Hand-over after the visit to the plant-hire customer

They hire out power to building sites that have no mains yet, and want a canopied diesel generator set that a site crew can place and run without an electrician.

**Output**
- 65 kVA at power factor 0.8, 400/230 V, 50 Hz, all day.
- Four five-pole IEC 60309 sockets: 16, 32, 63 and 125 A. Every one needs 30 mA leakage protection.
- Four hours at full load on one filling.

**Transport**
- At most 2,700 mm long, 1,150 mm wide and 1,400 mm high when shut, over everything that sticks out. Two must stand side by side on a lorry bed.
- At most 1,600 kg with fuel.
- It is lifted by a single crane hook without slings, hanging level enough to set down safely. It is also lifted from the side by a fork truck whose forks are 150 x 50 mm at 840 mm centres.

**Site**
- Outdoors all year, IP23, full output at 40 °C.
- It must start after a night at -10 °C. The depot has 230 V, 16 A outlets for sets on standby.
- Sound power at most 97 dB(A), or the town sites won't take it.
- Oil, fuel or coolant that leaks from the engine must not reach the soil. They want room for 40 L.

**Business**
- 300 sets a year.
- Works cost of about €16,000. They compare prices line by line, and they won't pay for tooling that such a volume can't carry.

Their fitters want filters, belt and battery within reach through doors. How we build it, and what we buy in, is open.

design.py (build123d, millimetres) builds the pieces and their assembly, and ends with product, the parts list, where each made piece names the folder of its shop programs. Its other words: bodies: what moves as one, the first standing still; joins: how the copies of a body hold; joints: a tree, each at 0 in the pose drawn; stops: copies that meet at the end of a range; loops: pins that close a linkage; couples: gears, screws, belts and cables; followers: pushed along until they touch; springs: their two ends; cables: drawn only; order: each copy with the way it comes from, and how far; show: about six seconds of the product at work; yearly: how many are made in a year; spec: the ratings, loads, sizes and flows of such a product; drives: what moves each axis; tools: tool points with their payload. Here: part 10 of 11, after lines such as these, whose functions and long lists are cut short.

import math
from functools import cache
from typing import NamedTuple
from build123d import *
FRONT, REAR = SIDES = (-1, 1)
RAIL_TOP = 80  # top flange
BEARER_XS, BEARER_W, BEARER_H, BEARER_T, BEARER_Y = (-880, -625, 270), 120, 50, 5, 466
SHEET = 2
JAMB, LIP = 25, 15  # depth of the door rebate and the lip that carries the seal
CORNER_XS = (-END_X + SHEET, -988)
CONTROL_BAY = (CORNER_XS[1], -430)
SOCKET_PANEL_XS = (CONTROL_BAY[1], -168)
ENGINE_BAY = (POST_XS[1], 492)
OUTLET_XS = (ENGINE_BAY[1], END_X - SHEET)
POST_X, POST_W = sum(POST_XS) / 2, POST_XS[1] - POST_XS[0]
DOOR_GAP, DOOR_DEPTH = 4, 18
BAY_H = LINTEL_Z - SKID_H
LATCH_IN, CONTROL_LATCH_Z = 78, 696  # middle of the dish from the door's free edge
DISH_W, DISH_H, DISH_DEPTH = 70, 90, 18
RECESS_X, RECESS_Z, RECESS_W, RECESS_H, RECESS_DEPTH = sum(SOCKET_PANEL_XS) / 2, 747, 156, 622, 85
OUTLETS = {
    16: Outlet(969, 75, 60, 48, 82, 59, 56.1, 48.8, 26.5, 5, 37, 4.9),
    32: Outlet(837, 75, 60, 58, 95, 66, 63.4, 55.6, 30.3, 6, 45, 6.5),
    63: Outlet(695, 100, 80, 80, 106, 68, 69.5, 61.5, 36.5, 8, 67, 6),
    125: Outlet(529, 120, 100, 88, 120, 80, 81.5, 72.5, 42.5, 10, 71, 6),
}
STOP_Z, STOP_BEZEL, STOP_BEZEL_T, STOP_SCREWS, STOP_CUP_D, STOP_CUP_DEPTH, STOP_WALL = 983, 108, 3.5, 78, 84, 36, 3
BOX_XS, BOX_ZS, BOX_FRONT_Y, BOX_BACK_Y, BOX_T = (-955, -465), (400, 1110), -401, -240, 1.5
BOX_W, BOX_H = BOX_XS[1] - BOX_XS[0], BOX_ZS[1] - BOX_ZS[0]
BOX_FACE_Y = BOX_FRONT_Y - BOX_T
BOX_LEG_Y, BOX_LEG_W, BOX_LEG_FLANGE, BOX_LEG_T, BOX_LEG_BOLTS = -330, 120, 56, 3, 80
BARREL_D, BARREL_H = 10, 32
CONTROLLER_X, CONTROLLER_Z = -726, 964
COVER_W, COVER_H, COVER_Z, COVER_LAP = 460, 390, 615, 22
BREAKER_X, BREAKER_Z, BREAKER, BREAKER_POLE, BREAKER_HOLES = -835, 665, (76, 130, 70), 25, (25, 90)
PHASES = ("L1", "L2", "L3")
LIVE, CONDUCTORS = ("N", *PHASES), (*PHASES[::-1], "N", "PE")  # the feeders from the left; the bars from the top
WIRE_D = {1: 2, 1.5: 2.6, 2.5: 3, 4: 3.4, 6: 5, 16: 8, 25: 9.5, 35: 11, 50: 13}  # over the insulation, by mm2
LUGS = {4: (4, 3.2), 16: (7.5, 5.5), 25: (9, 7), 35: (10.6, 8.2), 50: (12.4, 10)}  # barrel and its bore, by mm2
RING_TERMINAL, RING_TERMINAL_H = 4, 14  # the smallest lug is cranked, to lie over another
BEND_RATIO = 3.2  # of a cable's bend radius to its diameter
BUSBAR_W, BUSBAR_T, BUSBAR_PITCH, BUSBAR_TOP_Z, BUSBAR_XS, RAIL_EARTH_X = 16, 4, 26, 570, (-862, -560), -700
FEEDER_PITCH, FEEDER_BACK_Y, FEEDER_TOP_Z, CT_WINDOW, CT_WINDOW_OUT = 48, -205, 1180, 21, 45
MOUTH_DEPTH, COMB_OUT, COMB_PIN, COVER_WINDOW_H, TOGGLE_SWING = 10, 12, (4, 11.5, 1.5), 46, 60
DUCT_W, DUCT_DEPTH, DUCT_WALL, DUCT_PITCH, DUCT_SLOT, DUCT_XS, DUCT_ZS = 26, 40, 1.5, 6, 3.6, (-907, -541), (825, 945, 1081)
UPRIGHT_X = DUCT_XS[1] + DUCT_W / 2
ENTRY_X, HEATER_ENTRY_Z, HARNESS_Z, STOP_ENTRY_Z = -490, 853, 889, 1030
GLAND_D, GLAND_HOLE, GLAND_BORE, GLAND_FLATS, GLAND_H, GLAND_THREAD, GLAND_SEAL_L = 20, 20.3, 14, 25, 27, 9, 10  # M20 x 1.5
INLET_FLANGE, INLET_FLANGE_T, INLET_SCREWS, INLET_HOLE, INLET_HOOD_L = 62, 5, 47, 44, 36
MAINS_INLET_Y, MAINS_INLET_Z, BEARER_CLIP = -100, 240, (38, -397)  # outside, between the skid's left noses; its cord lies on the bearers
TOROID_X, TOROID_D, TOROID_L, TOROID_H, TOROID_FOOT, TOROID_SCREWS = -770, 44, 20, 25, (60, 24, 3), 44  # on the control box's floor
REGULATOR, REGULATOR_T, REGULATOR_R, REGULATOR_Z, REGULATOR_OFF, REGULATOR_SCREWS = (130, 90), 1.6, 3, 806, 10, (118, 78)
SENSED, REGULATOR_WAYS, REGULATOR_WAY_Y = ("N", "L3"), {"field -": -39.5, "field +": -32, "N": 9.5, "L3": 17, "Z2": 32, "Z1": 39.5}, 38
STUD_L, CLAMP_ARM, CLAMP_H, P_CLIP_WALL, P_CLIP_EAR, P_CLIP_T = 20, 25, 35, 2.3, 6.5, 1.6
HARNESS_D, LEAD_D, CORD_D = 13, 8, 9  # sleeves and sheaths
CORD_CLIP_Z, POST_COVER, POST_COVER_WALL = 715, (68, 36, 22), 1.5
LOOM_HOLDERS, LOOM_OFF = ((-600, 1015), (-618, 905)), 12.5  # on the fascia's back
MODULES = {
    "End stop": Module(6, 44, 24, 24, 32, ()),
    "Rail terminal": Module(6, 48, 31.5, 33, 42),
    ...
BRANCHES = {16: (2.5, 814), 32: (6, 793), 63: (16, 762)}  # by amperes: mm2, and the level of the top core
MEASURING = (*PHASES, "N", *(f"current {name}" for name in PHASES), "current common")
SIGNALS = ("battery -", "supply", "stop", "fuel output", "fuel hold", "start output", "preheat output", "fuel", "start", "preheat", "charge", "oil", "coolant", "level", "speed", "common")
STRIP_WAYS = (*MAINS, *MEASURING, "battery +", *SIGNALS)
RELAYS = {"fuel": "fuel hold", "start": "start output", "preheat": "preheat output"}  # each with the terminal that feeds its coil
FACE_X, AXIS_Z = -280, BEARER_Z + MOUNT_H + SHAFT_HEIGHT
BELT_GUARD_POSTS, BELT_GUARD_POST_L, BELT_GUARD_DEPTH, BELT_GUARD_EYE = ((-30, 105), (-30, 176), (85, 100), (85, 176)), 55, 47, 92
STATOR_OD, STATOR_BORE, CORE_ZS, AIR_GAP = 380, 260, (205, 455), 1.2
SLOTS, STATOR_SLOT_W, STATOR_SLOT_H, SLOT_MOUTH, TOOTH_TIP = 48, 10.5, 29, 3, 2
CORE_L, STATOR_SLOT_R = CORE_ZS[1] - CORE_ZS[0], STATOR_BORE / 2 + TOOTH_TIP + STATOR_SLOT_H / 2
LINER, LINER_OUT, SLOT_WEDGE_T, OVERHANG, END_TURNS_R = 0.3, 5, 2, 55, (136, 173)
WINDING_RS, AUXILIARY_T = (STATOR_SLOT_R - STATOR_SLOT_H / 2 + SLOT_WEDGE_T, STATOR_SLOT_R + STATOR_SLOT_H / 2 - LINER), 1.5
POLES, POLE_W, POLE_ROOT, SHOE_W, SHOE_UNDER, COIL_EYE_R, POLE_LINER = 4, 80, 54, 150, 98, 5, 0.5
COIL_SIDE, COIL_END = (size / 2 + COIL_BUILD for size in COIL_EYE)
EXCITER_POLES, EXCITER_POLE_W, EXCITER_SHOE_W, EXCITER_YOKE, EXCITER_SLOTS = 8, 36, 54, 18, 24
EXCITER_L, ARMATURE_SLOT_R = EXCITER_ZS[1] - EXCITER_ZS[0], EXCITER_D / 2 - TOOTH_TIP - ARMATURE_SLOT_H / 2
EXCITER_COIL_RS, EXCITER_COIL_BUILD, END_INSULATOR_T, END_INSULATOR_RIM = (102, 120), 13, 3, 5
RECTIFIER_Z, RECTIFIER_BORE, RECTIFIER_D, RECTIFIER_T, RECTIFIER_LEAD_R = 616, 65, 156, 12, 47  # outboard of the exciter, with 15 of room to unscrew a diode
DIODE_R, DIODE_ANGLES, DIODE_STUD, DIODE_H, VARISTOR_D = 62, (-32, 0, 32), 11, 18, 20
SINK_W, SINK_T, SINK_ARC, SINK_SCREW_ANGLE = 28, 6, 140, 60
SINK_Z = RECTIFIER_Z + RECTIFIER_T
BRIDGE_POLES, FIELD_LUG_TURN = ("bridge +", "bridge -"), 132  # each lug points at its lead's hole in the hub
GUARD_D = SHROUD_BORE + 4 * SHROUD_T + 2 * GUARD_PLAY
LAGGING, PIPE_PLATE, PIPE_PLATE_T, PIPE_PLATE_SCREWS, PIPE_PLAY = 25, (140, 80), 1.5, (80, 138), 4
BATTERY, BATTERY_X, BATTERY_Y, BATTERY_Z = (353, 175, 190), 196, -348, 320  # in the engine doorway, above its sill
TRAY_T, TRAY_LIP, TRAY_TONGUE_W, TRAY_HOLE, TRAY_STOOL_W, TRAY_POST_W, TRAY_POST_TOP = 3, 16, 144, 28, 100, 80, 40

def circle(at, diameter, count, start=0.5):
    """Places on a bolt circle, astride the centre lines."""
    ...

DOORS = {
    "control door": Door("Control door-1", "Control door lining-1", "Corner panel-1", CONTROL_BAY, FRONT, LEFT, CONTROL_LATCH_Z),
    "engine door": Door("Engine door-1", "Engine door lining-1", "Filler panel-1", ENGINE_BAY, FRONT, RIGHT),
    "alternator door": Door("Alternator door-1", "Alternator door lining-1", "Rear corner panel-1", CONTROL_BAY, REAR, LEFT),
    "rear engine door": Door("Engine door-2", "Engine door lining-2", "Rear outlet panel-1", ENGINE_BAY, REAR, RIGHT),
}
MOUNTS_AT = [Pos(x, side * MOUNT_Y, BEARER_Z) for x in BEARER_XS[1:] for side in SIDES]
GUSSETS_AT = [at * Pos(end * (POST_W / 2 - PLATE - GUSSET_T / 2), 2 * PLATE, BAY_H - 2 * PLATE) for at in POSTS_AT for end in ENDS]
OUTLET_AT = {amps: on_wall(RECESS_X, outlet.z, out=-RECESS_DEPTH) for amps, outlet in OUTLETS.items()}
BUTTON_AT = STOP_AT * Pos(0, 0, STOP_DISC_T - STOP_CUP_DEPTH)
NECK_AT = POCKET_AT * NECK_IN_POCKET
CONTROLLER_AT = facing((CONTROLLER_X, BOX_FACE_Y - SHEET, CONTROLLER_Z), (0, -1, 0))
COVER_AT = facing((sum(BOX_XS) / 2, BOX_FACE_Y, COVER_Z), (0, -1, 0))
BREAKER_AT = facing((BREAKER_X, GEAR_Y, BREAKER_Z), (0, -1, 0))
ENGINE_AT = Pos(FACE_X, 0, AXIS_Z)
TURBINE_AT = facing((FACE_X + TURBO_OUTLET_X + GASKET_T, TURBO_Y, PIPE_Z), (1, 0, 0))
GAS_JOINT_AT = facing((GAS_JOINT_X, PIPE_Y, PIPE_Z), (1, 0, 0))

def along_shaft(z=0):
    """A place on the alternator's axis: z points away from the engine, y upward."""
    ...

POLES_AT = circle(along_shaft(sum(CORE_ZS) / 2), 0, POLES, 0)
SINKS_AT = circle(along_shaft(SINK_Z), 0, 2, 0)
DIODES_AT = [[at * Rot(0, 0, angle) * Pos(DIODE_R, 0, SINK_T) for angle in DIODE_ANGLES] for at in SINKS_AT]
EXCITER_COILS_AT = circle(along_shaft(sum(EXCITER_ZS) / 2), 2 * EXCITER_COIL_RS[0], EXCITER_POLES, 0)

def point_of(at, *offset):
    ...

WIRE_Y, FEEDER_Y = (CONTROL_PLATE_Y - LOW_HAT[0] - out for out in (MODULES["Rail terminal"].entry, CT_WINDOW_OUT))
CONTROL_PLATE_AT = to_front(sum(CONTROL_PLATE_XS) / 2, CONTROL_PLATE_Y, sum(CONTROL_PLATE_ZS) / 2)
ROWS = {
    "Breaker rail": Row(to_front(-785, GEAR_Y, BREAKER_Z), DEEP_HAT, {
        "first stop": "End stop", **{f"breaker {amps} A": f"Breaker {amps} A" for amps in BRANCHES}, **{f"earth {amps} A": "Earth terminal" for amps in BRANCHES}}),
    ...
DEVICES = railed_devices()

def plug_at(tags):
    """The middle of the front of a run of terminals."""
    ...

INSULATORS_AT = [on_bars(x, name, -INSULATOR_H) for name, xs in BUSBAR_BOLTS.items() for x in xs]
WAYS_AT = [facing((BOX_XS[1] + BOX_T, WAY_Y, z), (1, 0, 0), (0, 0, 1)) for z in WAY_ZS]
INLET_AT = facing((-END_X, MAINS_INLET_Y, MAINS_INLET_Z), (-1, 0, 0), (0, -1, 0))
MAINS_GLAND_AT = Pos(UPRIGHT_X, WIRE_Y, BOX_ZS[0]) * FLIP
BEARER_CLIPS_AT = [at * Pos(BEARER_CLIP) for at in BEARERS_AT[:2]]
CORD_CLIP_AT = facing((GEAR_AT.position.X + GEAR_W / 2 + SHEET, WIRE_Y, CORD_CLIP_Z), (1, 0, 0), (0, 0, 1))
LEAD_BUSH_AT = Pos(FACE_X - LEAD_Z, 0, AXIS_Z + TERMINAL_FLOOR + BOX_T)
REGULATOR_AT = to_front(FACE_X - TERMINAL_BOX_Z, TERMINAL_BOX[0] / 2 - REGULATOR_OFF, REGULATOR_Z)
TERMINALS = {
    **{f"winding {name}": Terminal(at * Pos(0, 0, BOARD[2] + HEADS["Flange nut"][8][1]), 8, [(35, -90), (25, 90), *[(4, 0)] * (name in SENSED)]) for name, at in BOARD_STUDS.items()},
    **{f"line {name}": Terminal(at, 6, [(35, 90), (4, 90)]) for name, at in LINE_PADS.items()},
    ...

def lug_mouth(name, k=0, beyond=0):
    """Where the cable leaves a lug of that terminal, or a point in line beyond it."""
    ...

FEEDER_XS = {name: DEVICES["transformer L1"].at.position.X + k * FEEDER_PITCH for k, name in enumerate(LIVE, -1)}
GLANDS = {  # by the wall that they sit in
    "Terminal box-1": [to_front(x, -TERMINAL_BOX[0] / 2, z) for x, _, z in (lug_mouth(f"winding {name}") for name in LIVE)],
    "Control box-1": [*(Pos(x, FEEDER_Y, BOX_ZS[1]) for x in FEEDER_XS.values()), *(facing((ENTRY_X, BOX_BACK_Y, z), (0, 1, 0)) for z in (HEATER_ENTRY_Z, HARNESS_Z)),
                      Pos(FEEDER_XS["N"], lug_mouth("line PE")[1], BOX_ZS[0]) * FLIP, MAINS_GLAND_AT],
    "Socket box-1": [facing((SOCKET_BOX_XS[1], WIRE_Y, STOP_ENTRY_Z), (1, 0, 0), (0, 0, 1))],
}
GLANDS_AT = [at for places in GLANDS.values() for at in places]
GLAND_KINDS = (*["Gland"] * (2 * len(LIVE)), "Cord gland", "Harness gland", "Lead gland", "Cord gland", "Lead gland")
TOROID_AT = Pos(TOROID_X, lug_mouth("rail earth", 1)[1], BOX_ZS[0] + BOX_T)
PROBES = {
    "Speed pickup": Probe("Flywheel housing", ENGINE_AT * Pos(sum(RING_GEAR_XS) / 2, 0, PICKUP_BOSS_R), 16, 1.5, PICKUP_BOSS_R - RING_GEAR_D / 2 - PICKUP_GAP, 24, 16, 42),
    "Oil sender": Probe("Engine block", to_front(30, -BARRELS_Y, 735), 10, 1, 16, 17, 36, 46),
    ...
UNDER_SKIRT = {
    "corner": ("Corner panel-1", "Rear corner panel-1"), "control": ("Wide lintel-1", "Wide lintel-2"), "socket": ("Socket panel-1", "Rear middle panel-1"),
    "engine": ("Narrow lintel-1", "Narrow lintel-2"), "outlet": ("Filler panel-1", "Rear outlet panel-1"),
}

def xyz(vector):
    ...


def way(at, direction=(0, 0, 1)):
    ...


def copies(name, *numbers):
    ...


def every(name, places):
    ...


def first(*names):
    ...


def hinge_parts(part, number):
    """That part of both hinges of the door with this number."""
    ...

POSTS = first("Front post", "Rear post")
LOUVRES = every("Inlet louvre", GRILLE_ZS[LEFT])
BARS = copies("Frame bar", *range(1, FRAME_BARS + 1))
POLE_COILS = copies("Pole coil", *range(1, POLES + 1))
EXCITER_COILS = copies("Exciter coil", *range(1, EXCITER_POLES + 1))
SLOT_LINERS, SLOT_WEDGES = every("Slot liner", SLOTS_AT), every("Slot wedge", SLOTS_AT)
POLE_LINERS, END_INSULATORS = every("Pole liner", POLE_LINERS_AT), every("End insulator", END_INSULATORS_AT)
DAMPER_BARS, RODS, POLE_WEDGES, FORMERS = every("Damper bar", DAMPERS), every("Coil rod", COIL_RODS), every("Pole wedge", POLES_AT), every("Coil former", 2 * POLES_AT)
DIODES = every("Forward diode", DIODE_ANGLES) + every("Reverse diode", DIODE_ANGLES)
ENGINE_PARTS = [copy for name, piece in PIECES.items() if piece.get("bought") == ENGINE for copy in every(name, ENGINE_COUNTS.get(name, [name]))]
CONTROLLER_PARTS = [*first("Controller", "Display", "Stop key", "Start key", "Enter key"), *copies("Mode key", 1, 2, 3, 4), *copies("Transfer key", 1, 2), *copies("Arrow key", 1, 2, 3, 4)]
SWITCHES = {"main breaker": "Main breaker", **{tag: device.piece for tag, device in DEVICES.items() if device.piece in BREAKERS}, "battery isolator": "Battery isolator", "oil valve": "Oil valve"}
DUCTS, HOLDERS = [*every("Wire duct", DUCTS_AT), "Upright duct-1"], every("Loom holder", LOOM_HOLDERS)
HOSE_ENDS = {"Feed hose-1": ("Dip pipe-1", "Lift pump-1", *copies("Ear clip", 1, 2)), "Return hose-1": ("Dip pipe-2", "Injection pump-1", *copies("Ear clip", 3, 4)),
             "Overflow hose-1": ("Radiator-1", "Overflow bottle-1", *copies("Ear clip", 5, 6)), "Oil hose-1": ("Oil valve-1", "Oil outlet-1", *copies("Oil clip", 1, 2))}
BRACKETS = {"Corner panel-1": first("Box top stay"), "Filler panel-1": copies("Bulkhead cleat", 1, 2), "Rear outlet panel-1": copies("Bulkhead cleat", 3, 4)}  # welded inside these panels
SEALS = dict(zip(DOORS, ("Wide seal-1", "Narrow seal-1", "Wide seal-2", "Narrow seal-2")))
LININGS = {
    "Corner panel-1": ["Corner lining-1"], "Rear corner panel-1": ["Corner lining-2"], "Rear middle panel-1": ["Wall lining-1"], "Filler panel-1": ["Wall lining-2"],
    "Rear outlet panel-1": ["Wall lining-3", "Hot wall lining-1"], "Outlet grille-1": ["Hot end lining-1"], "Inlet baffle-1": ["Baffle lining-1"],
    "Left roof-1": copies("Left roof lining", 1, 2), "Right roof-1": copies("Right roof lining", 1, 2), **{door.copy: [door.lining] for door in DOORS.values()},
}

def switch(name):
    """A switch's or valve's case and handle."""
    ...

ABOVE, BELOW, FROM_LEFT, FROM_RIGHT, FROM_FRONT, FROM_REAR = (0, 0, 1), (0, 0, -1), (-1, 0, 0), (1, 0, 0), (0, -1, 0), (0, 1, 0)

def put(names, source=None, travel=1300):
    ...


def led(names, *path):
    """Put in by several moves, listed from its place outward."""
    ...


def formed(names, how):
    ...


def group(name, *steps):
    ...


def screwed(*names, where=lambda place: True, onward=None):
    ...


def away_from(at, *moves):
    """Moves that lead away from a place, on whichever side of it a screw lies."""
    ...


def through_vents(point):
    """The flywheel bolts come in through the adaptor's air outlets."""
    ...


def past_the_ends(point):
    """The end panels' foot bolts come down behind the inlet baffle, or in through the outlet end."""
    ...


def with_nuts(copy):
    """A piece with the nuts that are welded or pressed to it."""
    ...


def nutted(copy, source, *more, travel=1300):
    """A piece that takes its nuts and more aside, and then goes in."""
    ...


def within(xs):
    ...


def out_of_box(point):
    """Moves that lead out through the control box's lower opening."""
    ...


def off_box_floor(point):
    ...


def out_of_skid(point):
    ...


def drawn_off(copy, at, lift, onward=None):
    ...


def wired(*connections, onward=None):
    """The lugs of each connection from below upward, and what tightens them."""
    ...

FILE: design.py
def glanded(wall, onward=None):
    numbered = [(k, kind, at) for k, (kind, at) in enumerate(zip(GLAND_KINDS, GLANDS_AT), 1) if any(at is place for place in GLANDS[wall])]
    return [step for k, kind, at in numbered for step in (drawn_off(f"{kind}-{GLAND_KINDS[:k].count(kind)}", at, GLAND_THREAD + 2), drawn_off(f"Gland nut-{k}", at, -GLAND_THREAD, onward))]


def fitted(*names):
    return [put(f"{name}-1", way(PROBES[name].at), PROBES[name].reach + 5) for name in names]


def slid_on(rail):
    return [put(switch(tag) if tag in SWITCHES else DEVICES[tag].copy, FROM_RIGHT, BOX_W) for tag in ROWS[rail].devices if tag not in STRIP_WAYS[1:]]


def hosed(*hoses):
    return [step for hose in first(*hoses) for step in (formed(hose, "threaded"), formed(list(HOSE_ENDS[hose][2:]), "opened"))]


SKID_STEPS = [
    *with_nuts("Front rail-1"), put("Tapped boss-6", FROM_REAR), *nutted("Lifting anchor-1", FROM_REAR), put(copies("Fork tube", 1, 2), FROM_REAR), put(copies("Floor packer", 1, 2), ABOVE),
    put("Drip floor-1", FROM_REAR), put("Floor collar-1", ABOVE), *nutted("Tray post-1", ABOVE),
    *(step for copy in (*copies("Bearer", 1, 2, 3), *copies("Tank ledge", 1, 2)) for step in nutted(copy, FROM_REAR)),
    *nutted("Rear rail-1", FROM_REAR, *nutted("Lifting anchor-2", FROM_FRONT)), *nutted("Inlet member-1", FROM_LEFT, put("Tapped boss-7", FROM_LEFT)), *nutted("End member-1", FROM_RIGHT),
    *(put([f"Tow sleeve-{k}", *copies("Rail rib", 2 * k - 1, 2 * k), *copies("Nose strip", 2 * k - 1, 2 * k)], (0, side, 0), 100) for k, side in enumerate(SIDES, 1)),
    *wired("skid earth", onward=out_of_skid), *screwed("second earth", onward=out_of_skid), put("Mains inlet-1", FROM_LEFT), *screwed("mains inlet", onward=out_of_skid),
    group("tank", put("Tank shell-1"), put("Tank wall-1", FROM_REAR), put("Tank drain wall-1", FROM_FRONT), put("Tapped boss-1", FROM_FRONT), put(copies("Tank baffle", 1, 2), ABOVE),
          put("Tank lid-1", ABOVE), put(["Tank neck-1", *copies("Tapped boss", 2, 3, 4, 5)], ABOVE)),
    put("@tank", ABOVE), *screwed("tank"), put("Drain plug-1", FROM_FRONT, 120), put("Drain plug-2", FROM_LEFT, 120), *nutted("Deck-1", ABOVE), *screwed("deck"),
    *(put([f"Mount {part}-{k}" for part in ("lower plate", "rubber", "upper plate")], ABOVE) for k in range(1, len(MOUNTS_AT) + 1)),
    *screwed("mounts below", onward=lambda point: [(0, 0, -15), (0, -point.Y / 2, 0), (-BEARER_W, 0, 0)]),
    put([*copies("Dip pipe", 1, 2), "Level sender-1", "Tank breather-1"], ABOVE), put("Oil outlet-1", FROM_REAR, 30),
    led(copies("Cord clip", 2, 3), (0, 0, 10), (0, 100, 0)), *screwed("bearer clips"),
]
POWER_STEPS = [
    group("exciter armature", put("Exciter armature core-1"), formed("Exciter winding-1", "wound"), formed("Armature lacing-1", "threaded")),
    group("poles", put("Rotor core-1"), put(DAMPER_BARS, FROM_RIGHT), put("Damper plate-1", FROM_RIGHT), put("Damper plate-2", FROM_LEFT), put(RODS, FROM_RIGHT),
          put(POLE_LINERS[:POLES], FROM_RIGHT), put(POLE_LINERS[POLES:], FROM_RIGHT),
          put(FORMERS[:POLES], FROM_RIGHT), put(FORMERS[POLES:], FROM_LEFT), *(formed(coil, "wound") for coil in POLE_COILS), put(POLE_WEDGES, FROM_RIGHT)),
    group("rectifier", put("Rectifier hub-1"), put(copies("Heat sink", 1, 2) + copies("Varistor", 1, 2), FROM_LEFT), *screwed("heat sinks", "sink nuts"), *wired("field lugs"), put(DIODES, FROM_LEFT, 30)),
    group("rotor", put("Rotor shaft-1"), put("@poles", FROM_RIGHT), put([*copies("Key", 1, 2), "Drive pin-1"], FROM_FRONT),
          *(put(copy, FROM_RIGHT) for copy in ("Rotor fan-1", "Coupling hub-1", "Coupling disc-1", "Coupling disc-2", "Clamp ring-1")), *screwed("hub"),
          put("@exciter armature", FROM_LEFT), put("@rectifier", FROM_LEFT), put("Rectifier circlip-1", FROM_LEFT),
          put(first("Bearing inner ring", "Bearing outer ring"), FROM_LEFT), put("Circlip-1", FROM_LEFT)),
    group("end shield", put("End shield-1"), put("Bearing O-ring-1", FROM_RIGHT, 200),
          group("exciter field", put("Exciter field core-1"), put("End insulator-1", FROM_RIGHT), put("End insulator-2", FROM_LEFT),
                *(formed(coil, "wound") for coil in EXCITER_COILS)), put("@exciter field", FROM_RIGHT),
          put("Intake screen-1", FROM_LEFT), *screwed("intake screen"), put("Diode screen-1", FROM_FRONT), put("Diode screen-2", FROM_REAR), *screwed("diode screens")),
    group("stator", put("Stator core-1"), put(BARS, FROM_RIGHT)),
    group("alternator", put("Frame shell-1"), put("@stator", FROM_RIGHT), put("Frame ring-1", FROM_RIGHT), put("Frame ring-2", FROM_LEFT), put("Cradle-1", BELOW), put(["Lifting eye-1", *copies("Box saddle", 1, 2)], ABOVE),
          *nutted("Terminal box-1", ABOVE), put(SLOT_LINERS, FROM_RIGHT, 400), formed("Stator winding-1", "wound"), formed("Auxiliary winding-1", "wound"), put(SLOT_WEDGES, FROM_RIGHT, 400),
          put("Adaptor-1", FROM_RIGHT), *screwed("adaptor", onward=away_from(ENGINE_AT, (0, 60, 60))),
          put("@rotor", FROM_RIGHT), put("@end shield", FROM_LEFT), *screwed("shield"), put("Bearing cap-1", FROM_LEFT), *screwed("bearing cap"),
          put("Lead bush-1", ABOVE), *glanded("Terminal box-1"), led("Regulator board-1", (0, -10, 0), (0, 0, 200)), *screwed("regulator", onward=lambda point: [(0, -40, 0), (0, 0, 200)]),
          group("terminal board", put("Terminal board-1"), *screwed("board studs")), put("@terminal board", ABOVE), *screwed("board"), *wired("winding ends"), put("Terminal lid-1", ABOVE), *screwed("terminal lid")),
    group("power unit", put(ENGINE_PARTS), put("Belt guard back-1", FROM_RIGHT), formed("Belt-1", "wound"),
          *(step for k, side in enumerate(SIDES, 1) for step in nutted(f"Engine foot-{k}", (0, side, 0), put(copies("Foot gusset", 2 * k - 1, 2 * k), ABOVE))), *screwed("engine feet"),
          put("@alternator", FROM_LEFT), *screwed("housing", onward=away_from(ENGINE_AT, (0, 60, 60))), *screwed("flywheel", onward=through_vents),
          put("Vent screen-1", FROM_FRONT), put("Vent screen-2", FROM_REAR), *screwed("screens"),
          *fitted("Speed pickup", "Oil sender", "Coolant sender", "Block heater", "Intake heater"), put(switch("oil valve"), BELOW), *wired("starter", "charging", "block earth", "head earth", "cradle earth"),
          put([*copies("Harness clip", 1, 2, 3), "Lead clip-1"], FROM_FRONT, 10), put([*copies("Harness clip", 4, 5), "Feed fuse-1"], FROM_REAR, 10), *screwed("head clips", "block clips"),
          put(every("Guard post", BELT_GUARD_POSTS), FROM_RIGHT, 150), put("Fan-1", FROM_RIGHT), *screwed("fan")),
    put("@power unit", ABOVE), *screwed("cradle mounts", "engine mounts", onward=away_from(ENGINE_AT, (0, 60, 0))),
    *hosed("Feed hose", "Return hose", "Oil hose"),
]
COOLING_STEPS = [
    group("radiator", put("Fan shroud-1"), *nutted("Shroud ring-1", FROM_LEFT), put("Radiator-1", FROM_RIGHT), *screwed("shroud")),
    led("@radiator", (70, 0, 0), (0, 0, 1300)), *screwed("radiator"),
    led("Front belt guard-1", (0, -60, 0), (9, 0, 0), (0, -50, 0), (0, 0, 700)), put("Belt guard-1", FROM_REAR), *screwed("belt guard", onward=away_from(ENGINE_AT, (0, GUARD_D, 0))),
    *(step for k, side in enumerate(SIDES, 1) for step in nutted(f"Guard face-{k}", (0, side, 0), put(f"Guard band-{k}", FROM_RIGHT))), *screwed("fan guard"),
    put("Top hose-1", ABOVE), put("Bottom hose-1", FROM_FRONT), formed(copies("Coolant clip", 1, 2, 3, 4), "opened"),
    group("exhaust pipe", put("Exhaust pipe-1"), {**put("Pipe lagging-1"), "along": "Exhaust pipe-1"}, put("Gas flange-2", FROM_RIGHT), put("Exhaust bellows-1", FROM_LEFT), put("Gas flange-1", FROM_LEFT)),
    put("Gas gasket-1", FROM_REAR), led("@exhaust pipe", (0, 700, 0)), *screwed("turbine", onward=away_from(TURBINE_AT, (0, 15, 0))), formed(copies("Lagging clip", 1, 2), "opened"),
    put("Heat guard-1", FROM_REAR), *screwed("heat guard"), group("bulkhead", *with_nuts("Bulkhead-1")), led("@bulkhead", (70, 0, 0), (0, 0, 1300)), *screwed("bulkhead"),
    put("Overflow bottle-1", FROM_FRONT), *screwed("bottle"),
    put("Pipe plate-1", ABOVE), led("Pipe plate-2", (0, 0, -PIPE_PLATE[1]), (500, 0, 0)), *screwed("pipe plates"),
    led("Pipe hanger-1", (-10, 0, 0), (0, 300, 0)), *screwed("hanger"), put("U-bolt-1", ABOVE, 100), *screwed("U-bolt"),
    *(group(pipe, put(pipe), *(put(f"{name}-{k}", inside) for name in ("Silencer cap", "Pipe support", "Silencer liner", "Silencer packing")))
      for k, (pipe, inside) in enumerate((("Tail pipe-1", FROM_REAR), ("Inlet elbow-1", FROM_FRONT)), 1)),
    group("silencer", put("Silencer shell-1"), put("Silencer baffle-1", FROM_REAR), put("@Tail pipe-1", FROM_FRONT),
          put("@Inlet elbow-1", FROM_REAR), put("Gas flange-3", FROM_LEFT), group("stand", put("Outlet guide-1"), put(copies("Silencer leg", 1, 2), BELOW)), put("@stand", BELOW),
          {**put("Tail lagging-1"), "along": "Tail pipe-1"}, formed(copies("Lagging clip", 3, 4), "opened"), put("Tail cup floor-1", ABOVE), put("Tail cup-1", ABOVE), put(first("Flap collar", "Rain flap"), ABOVE)),
    put("@silencer", ABOVE), *screwed("silencer", onward=lambda point: [(0, 30, 0)]), put("Gas gasket-2", ABOVE), *screwed("gas joint", onward=away_from(GAS_JOINT_AT, (0, 15, 0))),
]

CONTROL_STEPS = [
    put(copies("Box leg", 1, 2), ABOVE), *screwed("box legs", onward=lambda point: [(BOX_LEG_FLANGE, 0, 0)]),
    *nutted("Control box-1", ABOVE, put("Earth stud-1", FROM_LEFT, 30), *nutted("Box front-1", FROM_FRONT, put(copies("Barrel pin", 1, 2), FROM_FRONT)), put("Socket box-1", FROM_RIGHT),
            *(step for stay in copies("Socket box stay", 1, 2) for step in nutted(stay, FROM_FRONT)),
            put("Earth stud-4", FROM_REAR), put("Socket gasket-1", FROM_FRONT), put([*every("Long grommet", WAYS_AT), "Lead grommet-1"], FROM_RIGHT, 30),
            *glanded("Control box-1", lambda point: [COVER_AT.position - point]), *glanded("Socket box-1"), drawn_off("Leakage toroid-1", TOROID_AT, 10, off_box_floor), *screwed("toroid", onward=off_box_floor),
            *wired("socket box earth"), *nutted("Socket box lid-1", FROM_REAR), *screwed("socket box lid")),
    *screwed("box", onward=lambda point: [(0, 0, 60 * (point.Z > BOX_ZS[0]))]),
    group("control plate", *with_nuts("Control plate-1"), put(first("Device rail", "Terminal rail"), FROM_FRONT), *screwed("control rails"), *slid_on("Device rail"), *slid_on("Terminal rail"),
          put(DUCTS[:-1], FROM_FRONT), put(DUCTS[-1], FROM_FRONT)),
    led("@control plate", (0, -8, 0), (0, 0, COVER_Z - CONTROL_PLATE_AT.position.Z), (0, -300, 0)), *screwed("control plate", onward=out_of_box),
    *wired("box earth", onward=out_of_box), put(first("Measuring plug", "Signal plug"), FROM_FRONT),
    group("fascia", put("Fascia-1"), put("Earth stud-2", FROM_REAR), put(copies("Barrel socket", 1, 2), FROM_FRONT), put(CONTROLLER_PARTS, FROM_FRONT), put(copies("Controller clip", 1, 2), FROM_REAR),
          put(copies("Lock body", 1, 2), FROM_FRONT), put(copies("Lock nut", 1, 2), FROM_REAR), put(HOLDERS, FROM_REAR), *wired("fascia earth")),
    led("@fascia", (0, 0, BARREL_H / 2), (0, -300, 0)), led(copies("Lock cam", 1, 2), (0, 30, 0), (0, 0, COVER_Z - CONTROLLER_Z), (0, -300, 0)),
    *nutted("Gear plate-1", FROM_FRONT, put("Cord clip-1", FROM_RIGHT), *screwed("cord clip"),
            put("Breaker rail-1", FROM_FRONT), *screwed("breaker rail"), *slid_on("Breaker rail"), put("Comb-1", BELOW),
            put([*switch("main breaker"), *copies("Breaker pad", *range(1, 7))], FROM_FRONT), *screwed("breaker"), put(every("Insulator", INSULATORS_AT), FROM_FRONT), *screwed("insulators"),
            put([f"Busbar {name}-1" for name in CONDUCTORS], FROM_FRONT), *screwed("load pads"), put(every("Riser spacer", LIVE), FROM_FRONT),
            led([f"Riser {name}-1" for name in LIVE], (0, 0, -MOUTH_DEPTH - 2), (0, -100, 0)), *screwed("risers")),
    *screwed("gear plate"), *wired("line pads", "neutral link", "bar ends"),
    put("Breaker cover-1", FROM_FRONT), *screwed("cover"),
]
CANOPY_STEPS = [
    group("hoop", put("Lifting beam-1"), *nutted(POSTS[0], BELOW), *nutted(POSTS[1], BELOW), put(copies("Post foot", 1, 2), BELOW), put(copies("Post lip", 1, 2), FROM_RIGHT),
          *(led(copy, (POST_X - at.position.X, 0, 0), way(at, (0, RAIL_TOP, 0)), (0, 0, -BAY_H)) for copy, at in zip(every("Knee gusset", GUSSETS_AT), GUSSETS_AT)),
          put(copies("Lifting cheek", 1, 2), ABOVE), put(copies("Trough flashing", 1, 2), ABOVE), put(copies("Stay lug", 1, 2), FROM_RIGHT), put("Lifting bar-1", FROM_LEFT),
          put("Rating plate-1", FROM_FRONT), put("Stop shroud-1", FROM_FRONT), *screwed("stop"), put("Stop disc-1", FROM_FRONT), put(first("Emergency stop body", "Emergency stop head"), FROM_FRONT),
          put("Emergency stop nut-1", FROM_REAR, 60), put("Emergency stop contacts-1", FROM_REAR, 60)),
    put("@hoop", ABOVE), *screwed("posts", onward=lambda point: [(0, -math.copysign(30, point.Y), 0), (POST_W, 0, 0)]),
    put("Radiator stay-1", FROM_FRONT), put("Radiator stay-2", FROM_REAR), *screwed("stay lugs", "radiator stays"), *hosed("Overflow hose"),
    *(put([f"Wide sill-{k}", f"Narrow sill-{k}"], (0, side, 0)) for k, side in enumerate(SIDES, 1)), *screwed("sills"),
    group("battery tray", *with_nuts("Battery tray-1"), put("Tray stool-1", BELOW), put("Isolator bracket-1", ABOVE),
          put(switch("battery isolator") + copies("Isolator stud", 1, 2), FROM_FRONT), *screwed("isolator"), *wired("isolator studs")),
    led("@battery tray", (0, 0, 70), (25, 0, 0), (0, -400, 0)), *screwed("tray stool", onward=lambda point: [(0, 0, 100)]),
    *(step for bay in ("corner", "socket", "outlet") for side, panel in zip(SIDES, UNDER_SKIRT[bay])
      for step in nutted(panel, (0, side, 0), *(step for bracket in BRACKETS.get(panel, ()) for step in nutted(bracket, (0, -side, 0))),
                         *([put(LININGS[panel], (0, -side, 0))] if panel in LININGS else []),
                         *([put("Pocket shield-1", FROM_REAR), *screwed("pocket shield")] if panel == "Filler panel-1" else []))),
    *screwed("panel feet", onward=lambda point: [(-40 * (sum(CORNER_XS) / 2 < point.X < CORNER_XS[1]), 0, 0)]),
    *screwed("post sides", onward=lambda point: [(-RECESS_W / 2, 0, 0), (0, 0, RECESS_H / 2), (0, -100, 0)] * (point.Y < 0 and point.Z < BOX_ZS[0])), *screwed("cleats", "box top"),
    group("filler", put("Filler pocket-1"), put("Filler neck-1", way(NECK_AT)), put("Filler nut-1", -way(NECK_AT))), put("@filler", FROM_FRONT), *screwed("pocket"),
    put("Filler hose-1", ABOVE), formed(copies("Filler clip", 1, 2), "opened"), put("Fuel cap-1", way(NECK_AT), 200),
    group("sockets", *with_nuts("Recess pan-1"), put("Recess frame-1", FROM_FRONT), put("Earth stud-3", FROM_REAR), *wired("pan earth"),  # wired in front of the set, on the cores' loops
          *(step for amps in OUTLETS for step in (put(first(f"Socket {amps} A", f"Lid {amps} A", f"Lid ring {amps} A"), FROM_FRONT), *screwed(f"outlet {amps}", onward=away_from(OUTLET_AT[amps], (15, 0, 0)))))),
    put("@sockets", FROM_FRONT), *screwed("recess"),
    *(put(f"Door buffer-{k}", (0, door.side, 0)) for k, door in enumerate(DOORS.values(), 1)), *screwed("buffers"),
    *nutted("Inlet end-1", FROM_LEFT, put(LOUVRES, FROM_LEFT), put("Inlet baffle-1", FROM_RIGHT), put("Baffle lining-1", ABOVE)), *nutted("Outlet end-1", FROM_RIGHT),
    *screwed("end feet", onward=past_the_ends), *screwed("corners"),
    *(step for k, (name, size, bay) in enumerate((("Left roof-1", "Wide", CONTROL_BAY), ("Right roof-1", "Narrow", ENGINE_BAY)), 1)
      for step in nutted(name, ABOVE, put([f"Roof gable-{k}", f"Roof bow-{k}"], BELOW), put(LININGS[name], BELOW), *nutted(f"{size} lintel-1", BELOW), *nutted(f"{size} lintel-2", BELOW), *screwed("skirts", where=within(bay)))),
    *(step for xs in (CORNER_XS, SOCKET_PANEL_XS, OUTLET_XS) for step in screwed("skirts", where=within(xs))),
    *screwed("roof ends"), put("Coolant hatch-1", ABOVE), *screwed("hatch"), *nutted("Outlet grille-1", FROM_RIGHT, put("Hot end lining-1", FROM_LEFT)), *screwed("outlet grille"),
]
BATTERY_STEPS = [  # through the engine doorway
    led("Battery-1", (0, 0, TRAY_LIP), (0, -400, 0)), led("Battery strap-1", (0, 0, BATTERY[2] + 5), (40, 0, 0), (0, -300, 0)),
    *screwed("battery", "tray post", onward=lambda point: [(0, 0, BATTERY[2]), (20, 0, 0), (0, -300, 0)]),
    put(first("Plus clamp", "Minus clamp"), ABOVE, 40), put(first("Plus cover", "Minus cover"), ABOVE, 40),
]


def door_steps(number, name):
    door = DOORS[name]
    outside, inside = (0, door.side, 0), (0, -door.side, 0)
    hooked = {"at": xyz((door.latch * Pos(LATCH_IN + DOOR_GAP - LIP, JAMB + SHEET)).position), "axis": xyz(way(door.at)), "angle": 4}  # the cam goes behind its lip first
    return [
        formed(SEALS[name], "wound"),
        group(name, put(door.copy), *([put("Window pane-1", inside)] if name == "control door" else []),
              led([f"Latch {part}-{number}" for part in ("dish", "cam", "handle", "cap")], *(way(door.at, move) for move in ((0, -DISH_DEPTH - 4, 0), (-40, 0, 0), (0, -100, 0)))), *screwed(f"{name} latch"),
              put(hinge_parts("leaf", number) + hinge_parts("strap", number), outside), *screwed(f"{name} straps"), put(door.lining, inside)),
        {**led(f"@{name}", way(door.at, (-LIP, 0, 0)), way(door.at, (0, -300, 0))), "turn": hooked}, *screwed(f"{name} leaves"),
    ]


# ---------------------------------------------------------------- Wiring
TOP, BOTTOM = 1, -1
COLOURS = {"L1": "brown", "L2": "black", "L3": "grey", "N": "blue", "PE": "#9ab82a", "control": "#7b3fa0"}
SOCKET_PINS = ("PE", "N", *PHASES[::-1])  # anticlockwise from six o'clock
LANES = sorted((Vector(a, b, -a - b) * 1.8 for a in range(-2, 3) for b in range(-2, 3)), key=lambda lane: round(lane.length, 1))  # of the cores in a sleeve
TAP_XS, TAP_Z, LEAD_LOOP = {"N": -898, "L1": -850, "L2": -820, "L3": -802}, 795, (75, 860)
SERVICE_LOOPS = {16: (-450, -350, 1055), 32: (-432, -326, 945), 63: (-403, -296, 845), 125: (-424, -304, 667)}  # by amperes, for the first core: x where it rises, y and z of its top
BOND_LOOP_XS, BOND_LOOP_Y, BOND_LOOP_Z = (-336, -388), -370, 885
FORK_X, FORK_LEVEL, HARNESS_END_X, CORD_Y = -170, 830, 335, -183
BATTERY_LOOP_ZS, EARTH_LINK_X, MAINS_CORD_X = (365, 580), -813, -980


def bent(corners, diameter, lane=0):
    """Corners, each with the radius of its bend; a core keeps its sleeve's radii and lies in a lane of it."""
    return [(*(Vector(*tuple(corner)[:3]) + LANES[lane]), *(tuple(corner)[3:] or [BEND_RATIO * diameter])) for corner in corners]


def laid(corners, body):
    """The ends of each straight and arc, with the way that the cable runs there."""
    points = [Vector(corner[:3]) for corner in corners]
    ways = [(b - a).normalized() for a, b in zip(points, points[1:])]
    marks = [(points[0], ways[0])]
    for corner, point, before, after in zip(corners[1:], points[1:], ways, ways[1:]):
        reach = corner[3] * math.tan(math.radians(before.get_angle(after) / 2))
        marks += [(point - before * reach, before), (point + after * reach, after)] if reach > 0.5 else []
    return [[body, xyz(point), xyz(heading)] for point, heading in (*marks, (points[-1], ways[-1]))]


def cable(diameter, colour, *corners, body="frame", on_fascia=()):
    through = laid(bent(corners, diameter), body) + (laid(bent(on_fascia, diameter), "fascia") if on_fascia else [])
    return {"d": diameter, "finish": f"{COLOURS.get(colour, colour)} plastic", "through": through}


def wire(section, colour, *corners, **more):
    return cable(WIRE_D[section], colour, *corners, **more)


def run(start, *moves):
    """Corners from a start; each move gives the coordinates that change, and None for those that stay."""
    corners = [tuple(start)]
    for move in moves:
        corners.append(tuple(old if new is None else new for old, new in zip(corners[-1], move)))
    return corners


def to(x=None, y=None, z=None):
    return x, y, z


def in_lug(name, k=0):
    return lug_mouth(name, k, -LUGS[TERMINALS[name].lugs[k][0]][0])


def entry(tag, end, pole=0):
    """The floor of a terminal at the top or bottom of a device on a rail."""
    piece, _, at = DEVICES[tag]
    return point_of(at, MODULES[piece].ways[pole], end * (MODULES[piece].height / 2 - MOUTH_DEPTH), MODULES[piece].entry)


def to_duct(*terminal):
    start = entry(*terminal)
    return run(start, to(z=min(DUCT_ZS, key=lambda z: abs(z - start[2]))))


def to_upright(*terminal):
    start, corner = to_duct(*terminal)
    return run(start, corner, to(x=UPRIGHT_X))


def panel_wire(section, colour, start, end):
    leg = to_duct if to_duct(*start)[1][2] == to_duct(*end)[1][2] else to_upright
    return wire(section, colour, *leg(*start), *leg(*end)[::-1])


def alternator_leads():
    """Winding to board, board to main breaker, and the regulator's supply, sensing and field."""
    bush = LEAD_BUSH_AT.position
    for k, name in enumerate(LIVE):
        lane, line = 7 * (k - 1.5), in_lug(f"line {name}")
        yield wire(25, name, *run(in_lug(f"winding {name}", 1), to(y=LEAD_LOOP[0]), to(z=LEAD_LOOP[1]), to(bush.X + lane, -lane), to(z=AXIS_Z + END_TURNS_R[1] - 3)))
        down = (to(z=930), (*line[:2], 810)) if name in PHASES else (to(z=760), to(y=line[1], z=640), to(z=line[2]))
        yield wire(35, name, *run(in_lug(f"winding {name}"), to(y=FEEDER_BACK_Y), to(z=870), to(x=FEEDER_XS[name], z=1090), to(z=FEEDER_TOP_Z), to(y=FEEDER_Y), *down, line))
    ways = {name: point_of(REGULATOR_AT, x, REGULATOR_WAY_Y, REGULATOR_T + 4) for name, x in REGULATOR_WAYS.items()}
    for name in SENSED:
        yield wire(1.5, name, *run(in_lug(f"winding {name}", 2), lug_mouth(f"winding {name}", 2, 10), to(z=LEAD_LOOP[1] + 18), to(*ways[name][:2]), ways[name]))
    gap = point_of(along_shaft(CORE_ZS[1] + LINER_OUT / 2))[0]  # between the core and the end turns
    for k, name in enumerate(("Z1", "Z2")):
        yield wire(1, "white", *run(ways[name], to(z=LEAD_LOOP[1] + 26), to(gap, SIDES[k] * math.pi * WINDING_RS[0] / SLOTS), to(z=AXIS_Z + WINDING_RS[0] + 1), to(x=gap - 2 * LINER_OUT)))

    def coil_end(k, side):
        return [point_of(EXCITER_COILS_AT[k % EXCITER_POLES], 9, 10 * side, -EXCITER_L / 2 - EXCITER_COIL_BUILD - out) for out in (1, 10)]

    for k, (colour, start) in enumerate((("black", ways["field -"]), ("red", ways["field +"]))):
        x, y, behind = bush.X + 9 + 4 * k, 13 - 4 * k, FACE_X - CORE_ZS[1] - OVERHANG - 4
        yield wire(1, colour, *run(start, to(z=LEAD_LOOP[1] + 8), to(y=LEAD_LOOP[0] + 17), to(z=bush.Z + 20), to(y=60), to(x, y), to(z=AXIS_Z + END_TURNS_R[1] + 15),
                                   to(x - 25, y + 35, AXIS_Z + END_TURNS_R[1] + 7), to(x=behind), to(z=AXIS_Z + EXCITER_COIL_RS[1] + 8), *coil_end(2 + k, 1 - 2 * k)[::-1]))
    for k in range(3, 2 + EXCITER_POLES):
        yield wire(1, "white", *coil_end(k, 1), *coil_end(k + 1, -1)[::-1])


def rotor_leads():
    """Exciter to diodes, varistors across the heat sinks, and from these through the four pole coils."""
    rim = RECTIFIER_D / 2 + WIRE_D[1] - DIODE_R
    for at in (*DIODES_AT[0], *DIODES_AT[1]):
        yield wire(2.5, "white", *(point_of(at, x, 0, z) for x, z in ((0, DIODE_H - 3.5), (rim, DIODE_H - 3.5), (rim, -SINK_T - RECTIFIER_T - 6))), body="rotor")
    for at, name, (pole, aside) in zip(SINKS_AT, BRIDGE_POLES, ((1, 0), (0, -22))):
        for k in SIDES:
            yield cable(0.8, "grey", *(point_of(at, k * x, DIODE_R + 7, z) for x, z in ((4, 4), (4, 10), (29, 10), (29, SINK_T - 1))), body="rotor")
        level = CORE_ZS[1] - CORE_L / 2 + COIL_END + 12 - SINK_Z
        through_hub = [in_lug(name), *(point_of(at, 0, RECTIFIER_LEAD_R, z) for z in (SINK_T + RING_TERMINAL_H, level))]
        yield wire(2.5, "red" if pole else "black", *through_hub, *(point_of(POLES_AT[pole], 74, aside, COIL_END + out) for out in (12, -2)), body="rotor")
    for pole in range(1, POLES):
        yield wire(2.5, "white", *(point_of(POLES_AT[(pole + k) % POLES], 86, 25 - 50 * k, COIL_END + out) for k, out in ((0, -2), (0, 10), (1, 10), (1, -2))), body="rotor")


def socket_cores():
    """Fine-stranded cores, each with a loop of slack: a socket, or the pan with all four, draws out until the terminals stand over 100 in front of the wall."""
    for amps, outlet in OUTLETS.items():
        pins = dict(zip(SOCKET_PINS, circle(OUTLET_AT[amps] * Pos(0, 0, -0.7 * outlet.depth) * Rot(0, 0, -90), outlet.pin_circle, len(SOCKET_PINS), 0)))
        for k, name in enumerate(CONDUCTORS):
            section, corners = 35, [in_lug(f"bar {name}")]
            if amps in BRANCHES:
                section, level = BRANCHES[amps]
                corners = [entry(f"breaker {amps} A", TOP, k) if name in LIVE else entry(f"earth {amps} A", TOP), to(z=level - k * (WIRE_D[section] + 1))]
            (rise, layer, top), (x, y, z) = SERVICE_LOOPS[amps], point_of(pins[name], 0, 0, 14)
            lane = k * (WIRE_D[section] + 0.5)
            loop = to(x=rise + lane * (amps in BRANCHES)), to(y=layer + lane, z=top - lane / 2), to(x=x), to(z=z), to(y=y)
            yield wire(section, name, *run(*corners, *loop))


def earth_wires():
    skid, cradle, rail, stud = in_lug("skid earth"), lug_mouth("skid earth", 1, 30), entry("earth 16 A", BOTTOM), in_lug("box earth")
    yield wire(16, "PE", *run(in_lug("line PE"), to(x=FEEDER_XS["N"]), to(z=330), to(x=-1060, z=skid[2]), to(x=skid[0]), skid))
    link, level = in_lug("rail earth", 1), TOROID_AT.position.Z + TOROID_H
    yield wire(16, "PE", *run(in_lug("line N", 1), to(x=EARTH_LINK_X), to(y=link[1], z=level), to(x=link[0] - link[2] + level), link))
    yield wire(16, "PE", *run(in_lug("cradle earth"), lug_mouth("cradle earth", 0, 28), to(x=-960), (-1080, *cradle[1:]), cradle, in_lug("skid earth", 1)))
    yield wire(16, "PE", *run(in_lug("rail earth"), to(x=-660), to(-625, -384), to(x=rail[0]), to(z=BUSBAR_TOP_Z), to(y=rail[1], z=620), rail))
    yield wire(16, "PE", *run(entry("earth 63 A", BOTTOM), to(z=605), to(*stud[:2]), stud))
    bond = in_lug("socket box earth")
    yield wire(16, "PE", *run(in_lug("pan earth"), to(x=BOND_LOOP_XS[0]), to(y=BOND_LOOP_Y, z=BOND_LOOP_Z), to(x=BOND_LOOP_XS[1]), to(None, *bond[1:]), bond))
    yield wire(2.5, "PE", *run(in_lug("box earth", 1), to(y=WIRE_Y), to(x=UPRIGHT_X)), *to_upright("earth", TOP)[::-1])
    yield wire(2.5, "PE", *run(in_lug("box earth", 2), to(z=985), to(y=-350), to(x=-575)), on_fascia=[lug_mouth("fascia earth", 0, 10), in_lug("fascia earth")])


def panel_wires():
    for name, x in TAP_XS.items():
        rise = (to(z=755), to(x=x, z=TAP_Z)) if name in PHASES else (to(x=x), to(z=TAP_Z))
        end, corner = to_duct(f"fuse {name}" if name in PHASES else name, BOTTOM)
        yield wire(1.5, name, *run(in_lug(f"line {name}", -1), *rise, to(y=WIRE_Y), to(z=corner[2]), corner, end))
    for name, onward in zip(PHASES, (*((f"transformer {name}", BOTTOM, 1) for name in PHASES[1:]), ("current common", TOP))):
        yield panel_wire(1, name, (f"fuse {name}", TOP), (name, TOP))
        yield panel_wire(2.5, "white", (f"transformer {name}", BOTTOM), (f"current {name}", TOP))
        yield panel_wire(2.5, "white", (f"transformer {name}", BOTTOM, 1), onward)
    for pole, (name, colour) in enumerate((("L", "L1"), ("N", "N"))):
        yield panel_wire(1.5, colour, (f"mains {name}", TOP), ("mains breaker", TOP, pole))
        yield panel_wire(1.5, colour, ("mains breaker", BOTTOM, pole), ("charger", BOTTOM, pole))
        yield panel_wire(1.5, colour, ("charger", BOTTOM, pole), (f"heater {name}", TOP))
    yield panel_wire(1.5, "red", ("charger", TOP, 3), ("control fuse", TOP))
    yield panel_wire(1.5, "black", ("charger", TOP, 2), ("battery -", TOP))
    yield panel_wire(1.5, "red", ("control fuse", TOP), ("supply", TOP))
    for fuse in ("control fuse", "relay fuse"):
        yield panel_wire(2.5, "red", ("battery +", TOP), (fuse, BOTTOM))
    for name, coil in RELAYS.items():
        yield panel_wire(1, "control", (coil, TOP), (f"{name} relay", TOP))
        yield panel_wire(1, "black", (f"{name} relay", BOTTOM), ("battery -", BOTTOM))
        yield panel_wire(2.5, "red", ("relay fuse", TOP), (f"{name} relay", TOP, 1))
        yield panel_wire(2.5, "control", (f"{name} relay", BOTTOM, 1), (name, BOTTOM))


def leakage_wires():
    """The relay's supply, its toroid, and the main breaker's undervoltage release, which the relay's output holds in."""
    yield panel_wire(1, "red", ("control fuse", TOP), ("leakage relay", TOP))
    yield panel_wire(1, "black", ("leakage relay", TOP, 1), ("battery -", TOP))
    for k, terminal in enumerate((("leakage relay", TOP, 2), ("battery -", BOTTOM))):
        toroid, coil = point_of(TOROID_AT, 6 * k - 3, TOROID_D / 2 - 3, TOROID_H), point_of(BREAKER_AT, BREAKER[0] / 2 - 3, 40 + 6 * k, 8 + 4 * k)
        yield wire(1, "white", *run(toroid, to(y=WIRE_Y), to(z=DUCT_ZS[0]), to(x=UPRIGHT_X)), *to_upright("leakage relay", BOTTOM, k)[::-1])
        down = to_duct(*terminal) if k else run(*to_upright(*terminal), to(z=DUCT_ZS[0]))
        yield wire(1, "black" if k else "control", *run(coil, to(x=coil[0] + 14), to(z=TAP_Z), to(y=WIRE_Y), to(z=DUCT_ZS[0])), *down[::-1])


def controller_looms():
    """Each hangs along the fascia's hinge, and twists when that opens."""
    (upper_x, upper_z), (lower_x, lower_z) = LOOM_HOLDERS
    holder_y, (upper_row, lower_row) = BOX_FACE_Y + LOOM_OFF, (point_of(CONTROLLER_AT, 40, 60 * end, -30.5) for end in (TOP, BOTTOM))
    yield cable(CORD_D, "black", *run(point_of(plug_at(SIGNALS), 0, 0, 10), to(z=825), to(-612, -370), to(z=860)),
                on_fascia=run((upper_x, holder_y, upper_z - 5), to(z=1062), to(*upper_row[:2]), upper_row))
    yield cable(CORD_D, "black", *run(point_of(plug_at(MEASURING), 0, 0, 10), to(z=915), to(y=-345, z=960), to(z=1085), to(-632, -358), to(z=1050)),
                on_fascia=run((lower_x, holder_y, lower_z + 5), to(z=865), to(*lower_row[:2]), lower_row))


def cores(sleeve, *ends):
    """Wires from below the terminals through a sleeve: each with its tag, mm2, colour, and corners beyond the sleeve."""
    for lane, (tag, section, colour, *beyond) in enumerate(ends, 1):
        inside = bent(sleeve, 0, lane)
        level = [(UPRIGHT_X, WIRE_Y, inside[0][2])] if sleeve[0][0] != UPRIGHT_X else []
        yield wire(section, colour, *to_upright(tag, BOTTOM), *level, inside[0][:3], *inside[1:], *beyond)

def cords():
    """From the mains inlet, to the coolant heater, and to the emergency stop."""
    clip = point_of(CORD_CLIP_AT, 0, 0, CORD_D / 2 + P_CLIP_WALL)
    lying = point_of(BEARER_CLIPS_AT[0], 0, 0, CORD_D / 2 + P_CLIP_WALL)
    mains = bent(run((UPRIGHT_X, WIRE_Y, DUCT_ZS[0] - DUCT_W / 2), to(x=clip[0], z=CORD_CLIP_Z + 20), to(z=CORD_CLIP_Z - 20), point_of(MAINS_GLAND_AT, 0, 0, -30), to(z=lying[2]), to(y=lying[1]),
                     to(x=MAINS_CORD_X), to(y=MAINS_INLET_Y, z=MAINS_INLET_Z), point_of(INLET_AT, 0, 0, 5 - INLET_HOOD_L)), CORD_D)
    heater = bent(run((ENTRY_X, WIRE_Y, HEATER_ENTRY_Z), to(y=CORD_Y), to(x=-400), (-300, *on_probe("Block heater")[0][1:]), *on_probe("Block heater")), CORD_D)
    sheaths = [(*clip[:2], CORD_CLIP_Z + CORD_D), *mains[2:]], [(ENTRY_X, BOX_BACK_Y - GLAND_THREAD, HEATER_ENTRY_Z), *heater[1:]]  # each is stripped just beyond its grip
    for use, sleeve, sheath in zip(("mains", "heater"), (mains, heater), sheaths):
        yield cable(CORD_D, "black", *sheath)
        yield from cores(sleeve, (f"{use} L", 1.5, "L1"), (f"{use} N", 1.5, "N"), ("earth", 1.5, "PE"))
    contacts = [[point_of(BUTTON_AT, x, end * y, -39) for y in (STOP_ENTRY_Z - STOP_Z, 13)] for x in (-5, 5) for end in (TOP, BOTTOM)]
    stop = bent(run((ENTRY_X, WIRE_Y, STOP_ENTRY_Z), to(x=POST_X - 67), to(y=contacts[0][0][1]), to(x=POST_X - 38)), LEAD_D)
    round_it = [(POST_X - 25, *corner[1:]) for corner, _ in contacts[:2]]
    yield cable(LEAD_D, "black", *stop)
    yield from cores(stop, *((tag, 1, "red", *round_it * (k % 2), *contacts[k]) for k, tag in enumerate(("supply", "stop", "fuel output", "fuel hold"))))


def on_probe(name, out=30):
    """A corner in line with a probe, and the floor of its terminal."""
    return [point_of(PROBES[name].at, 0, 0, PROBES[name].length + z) for z in (out, -5)]
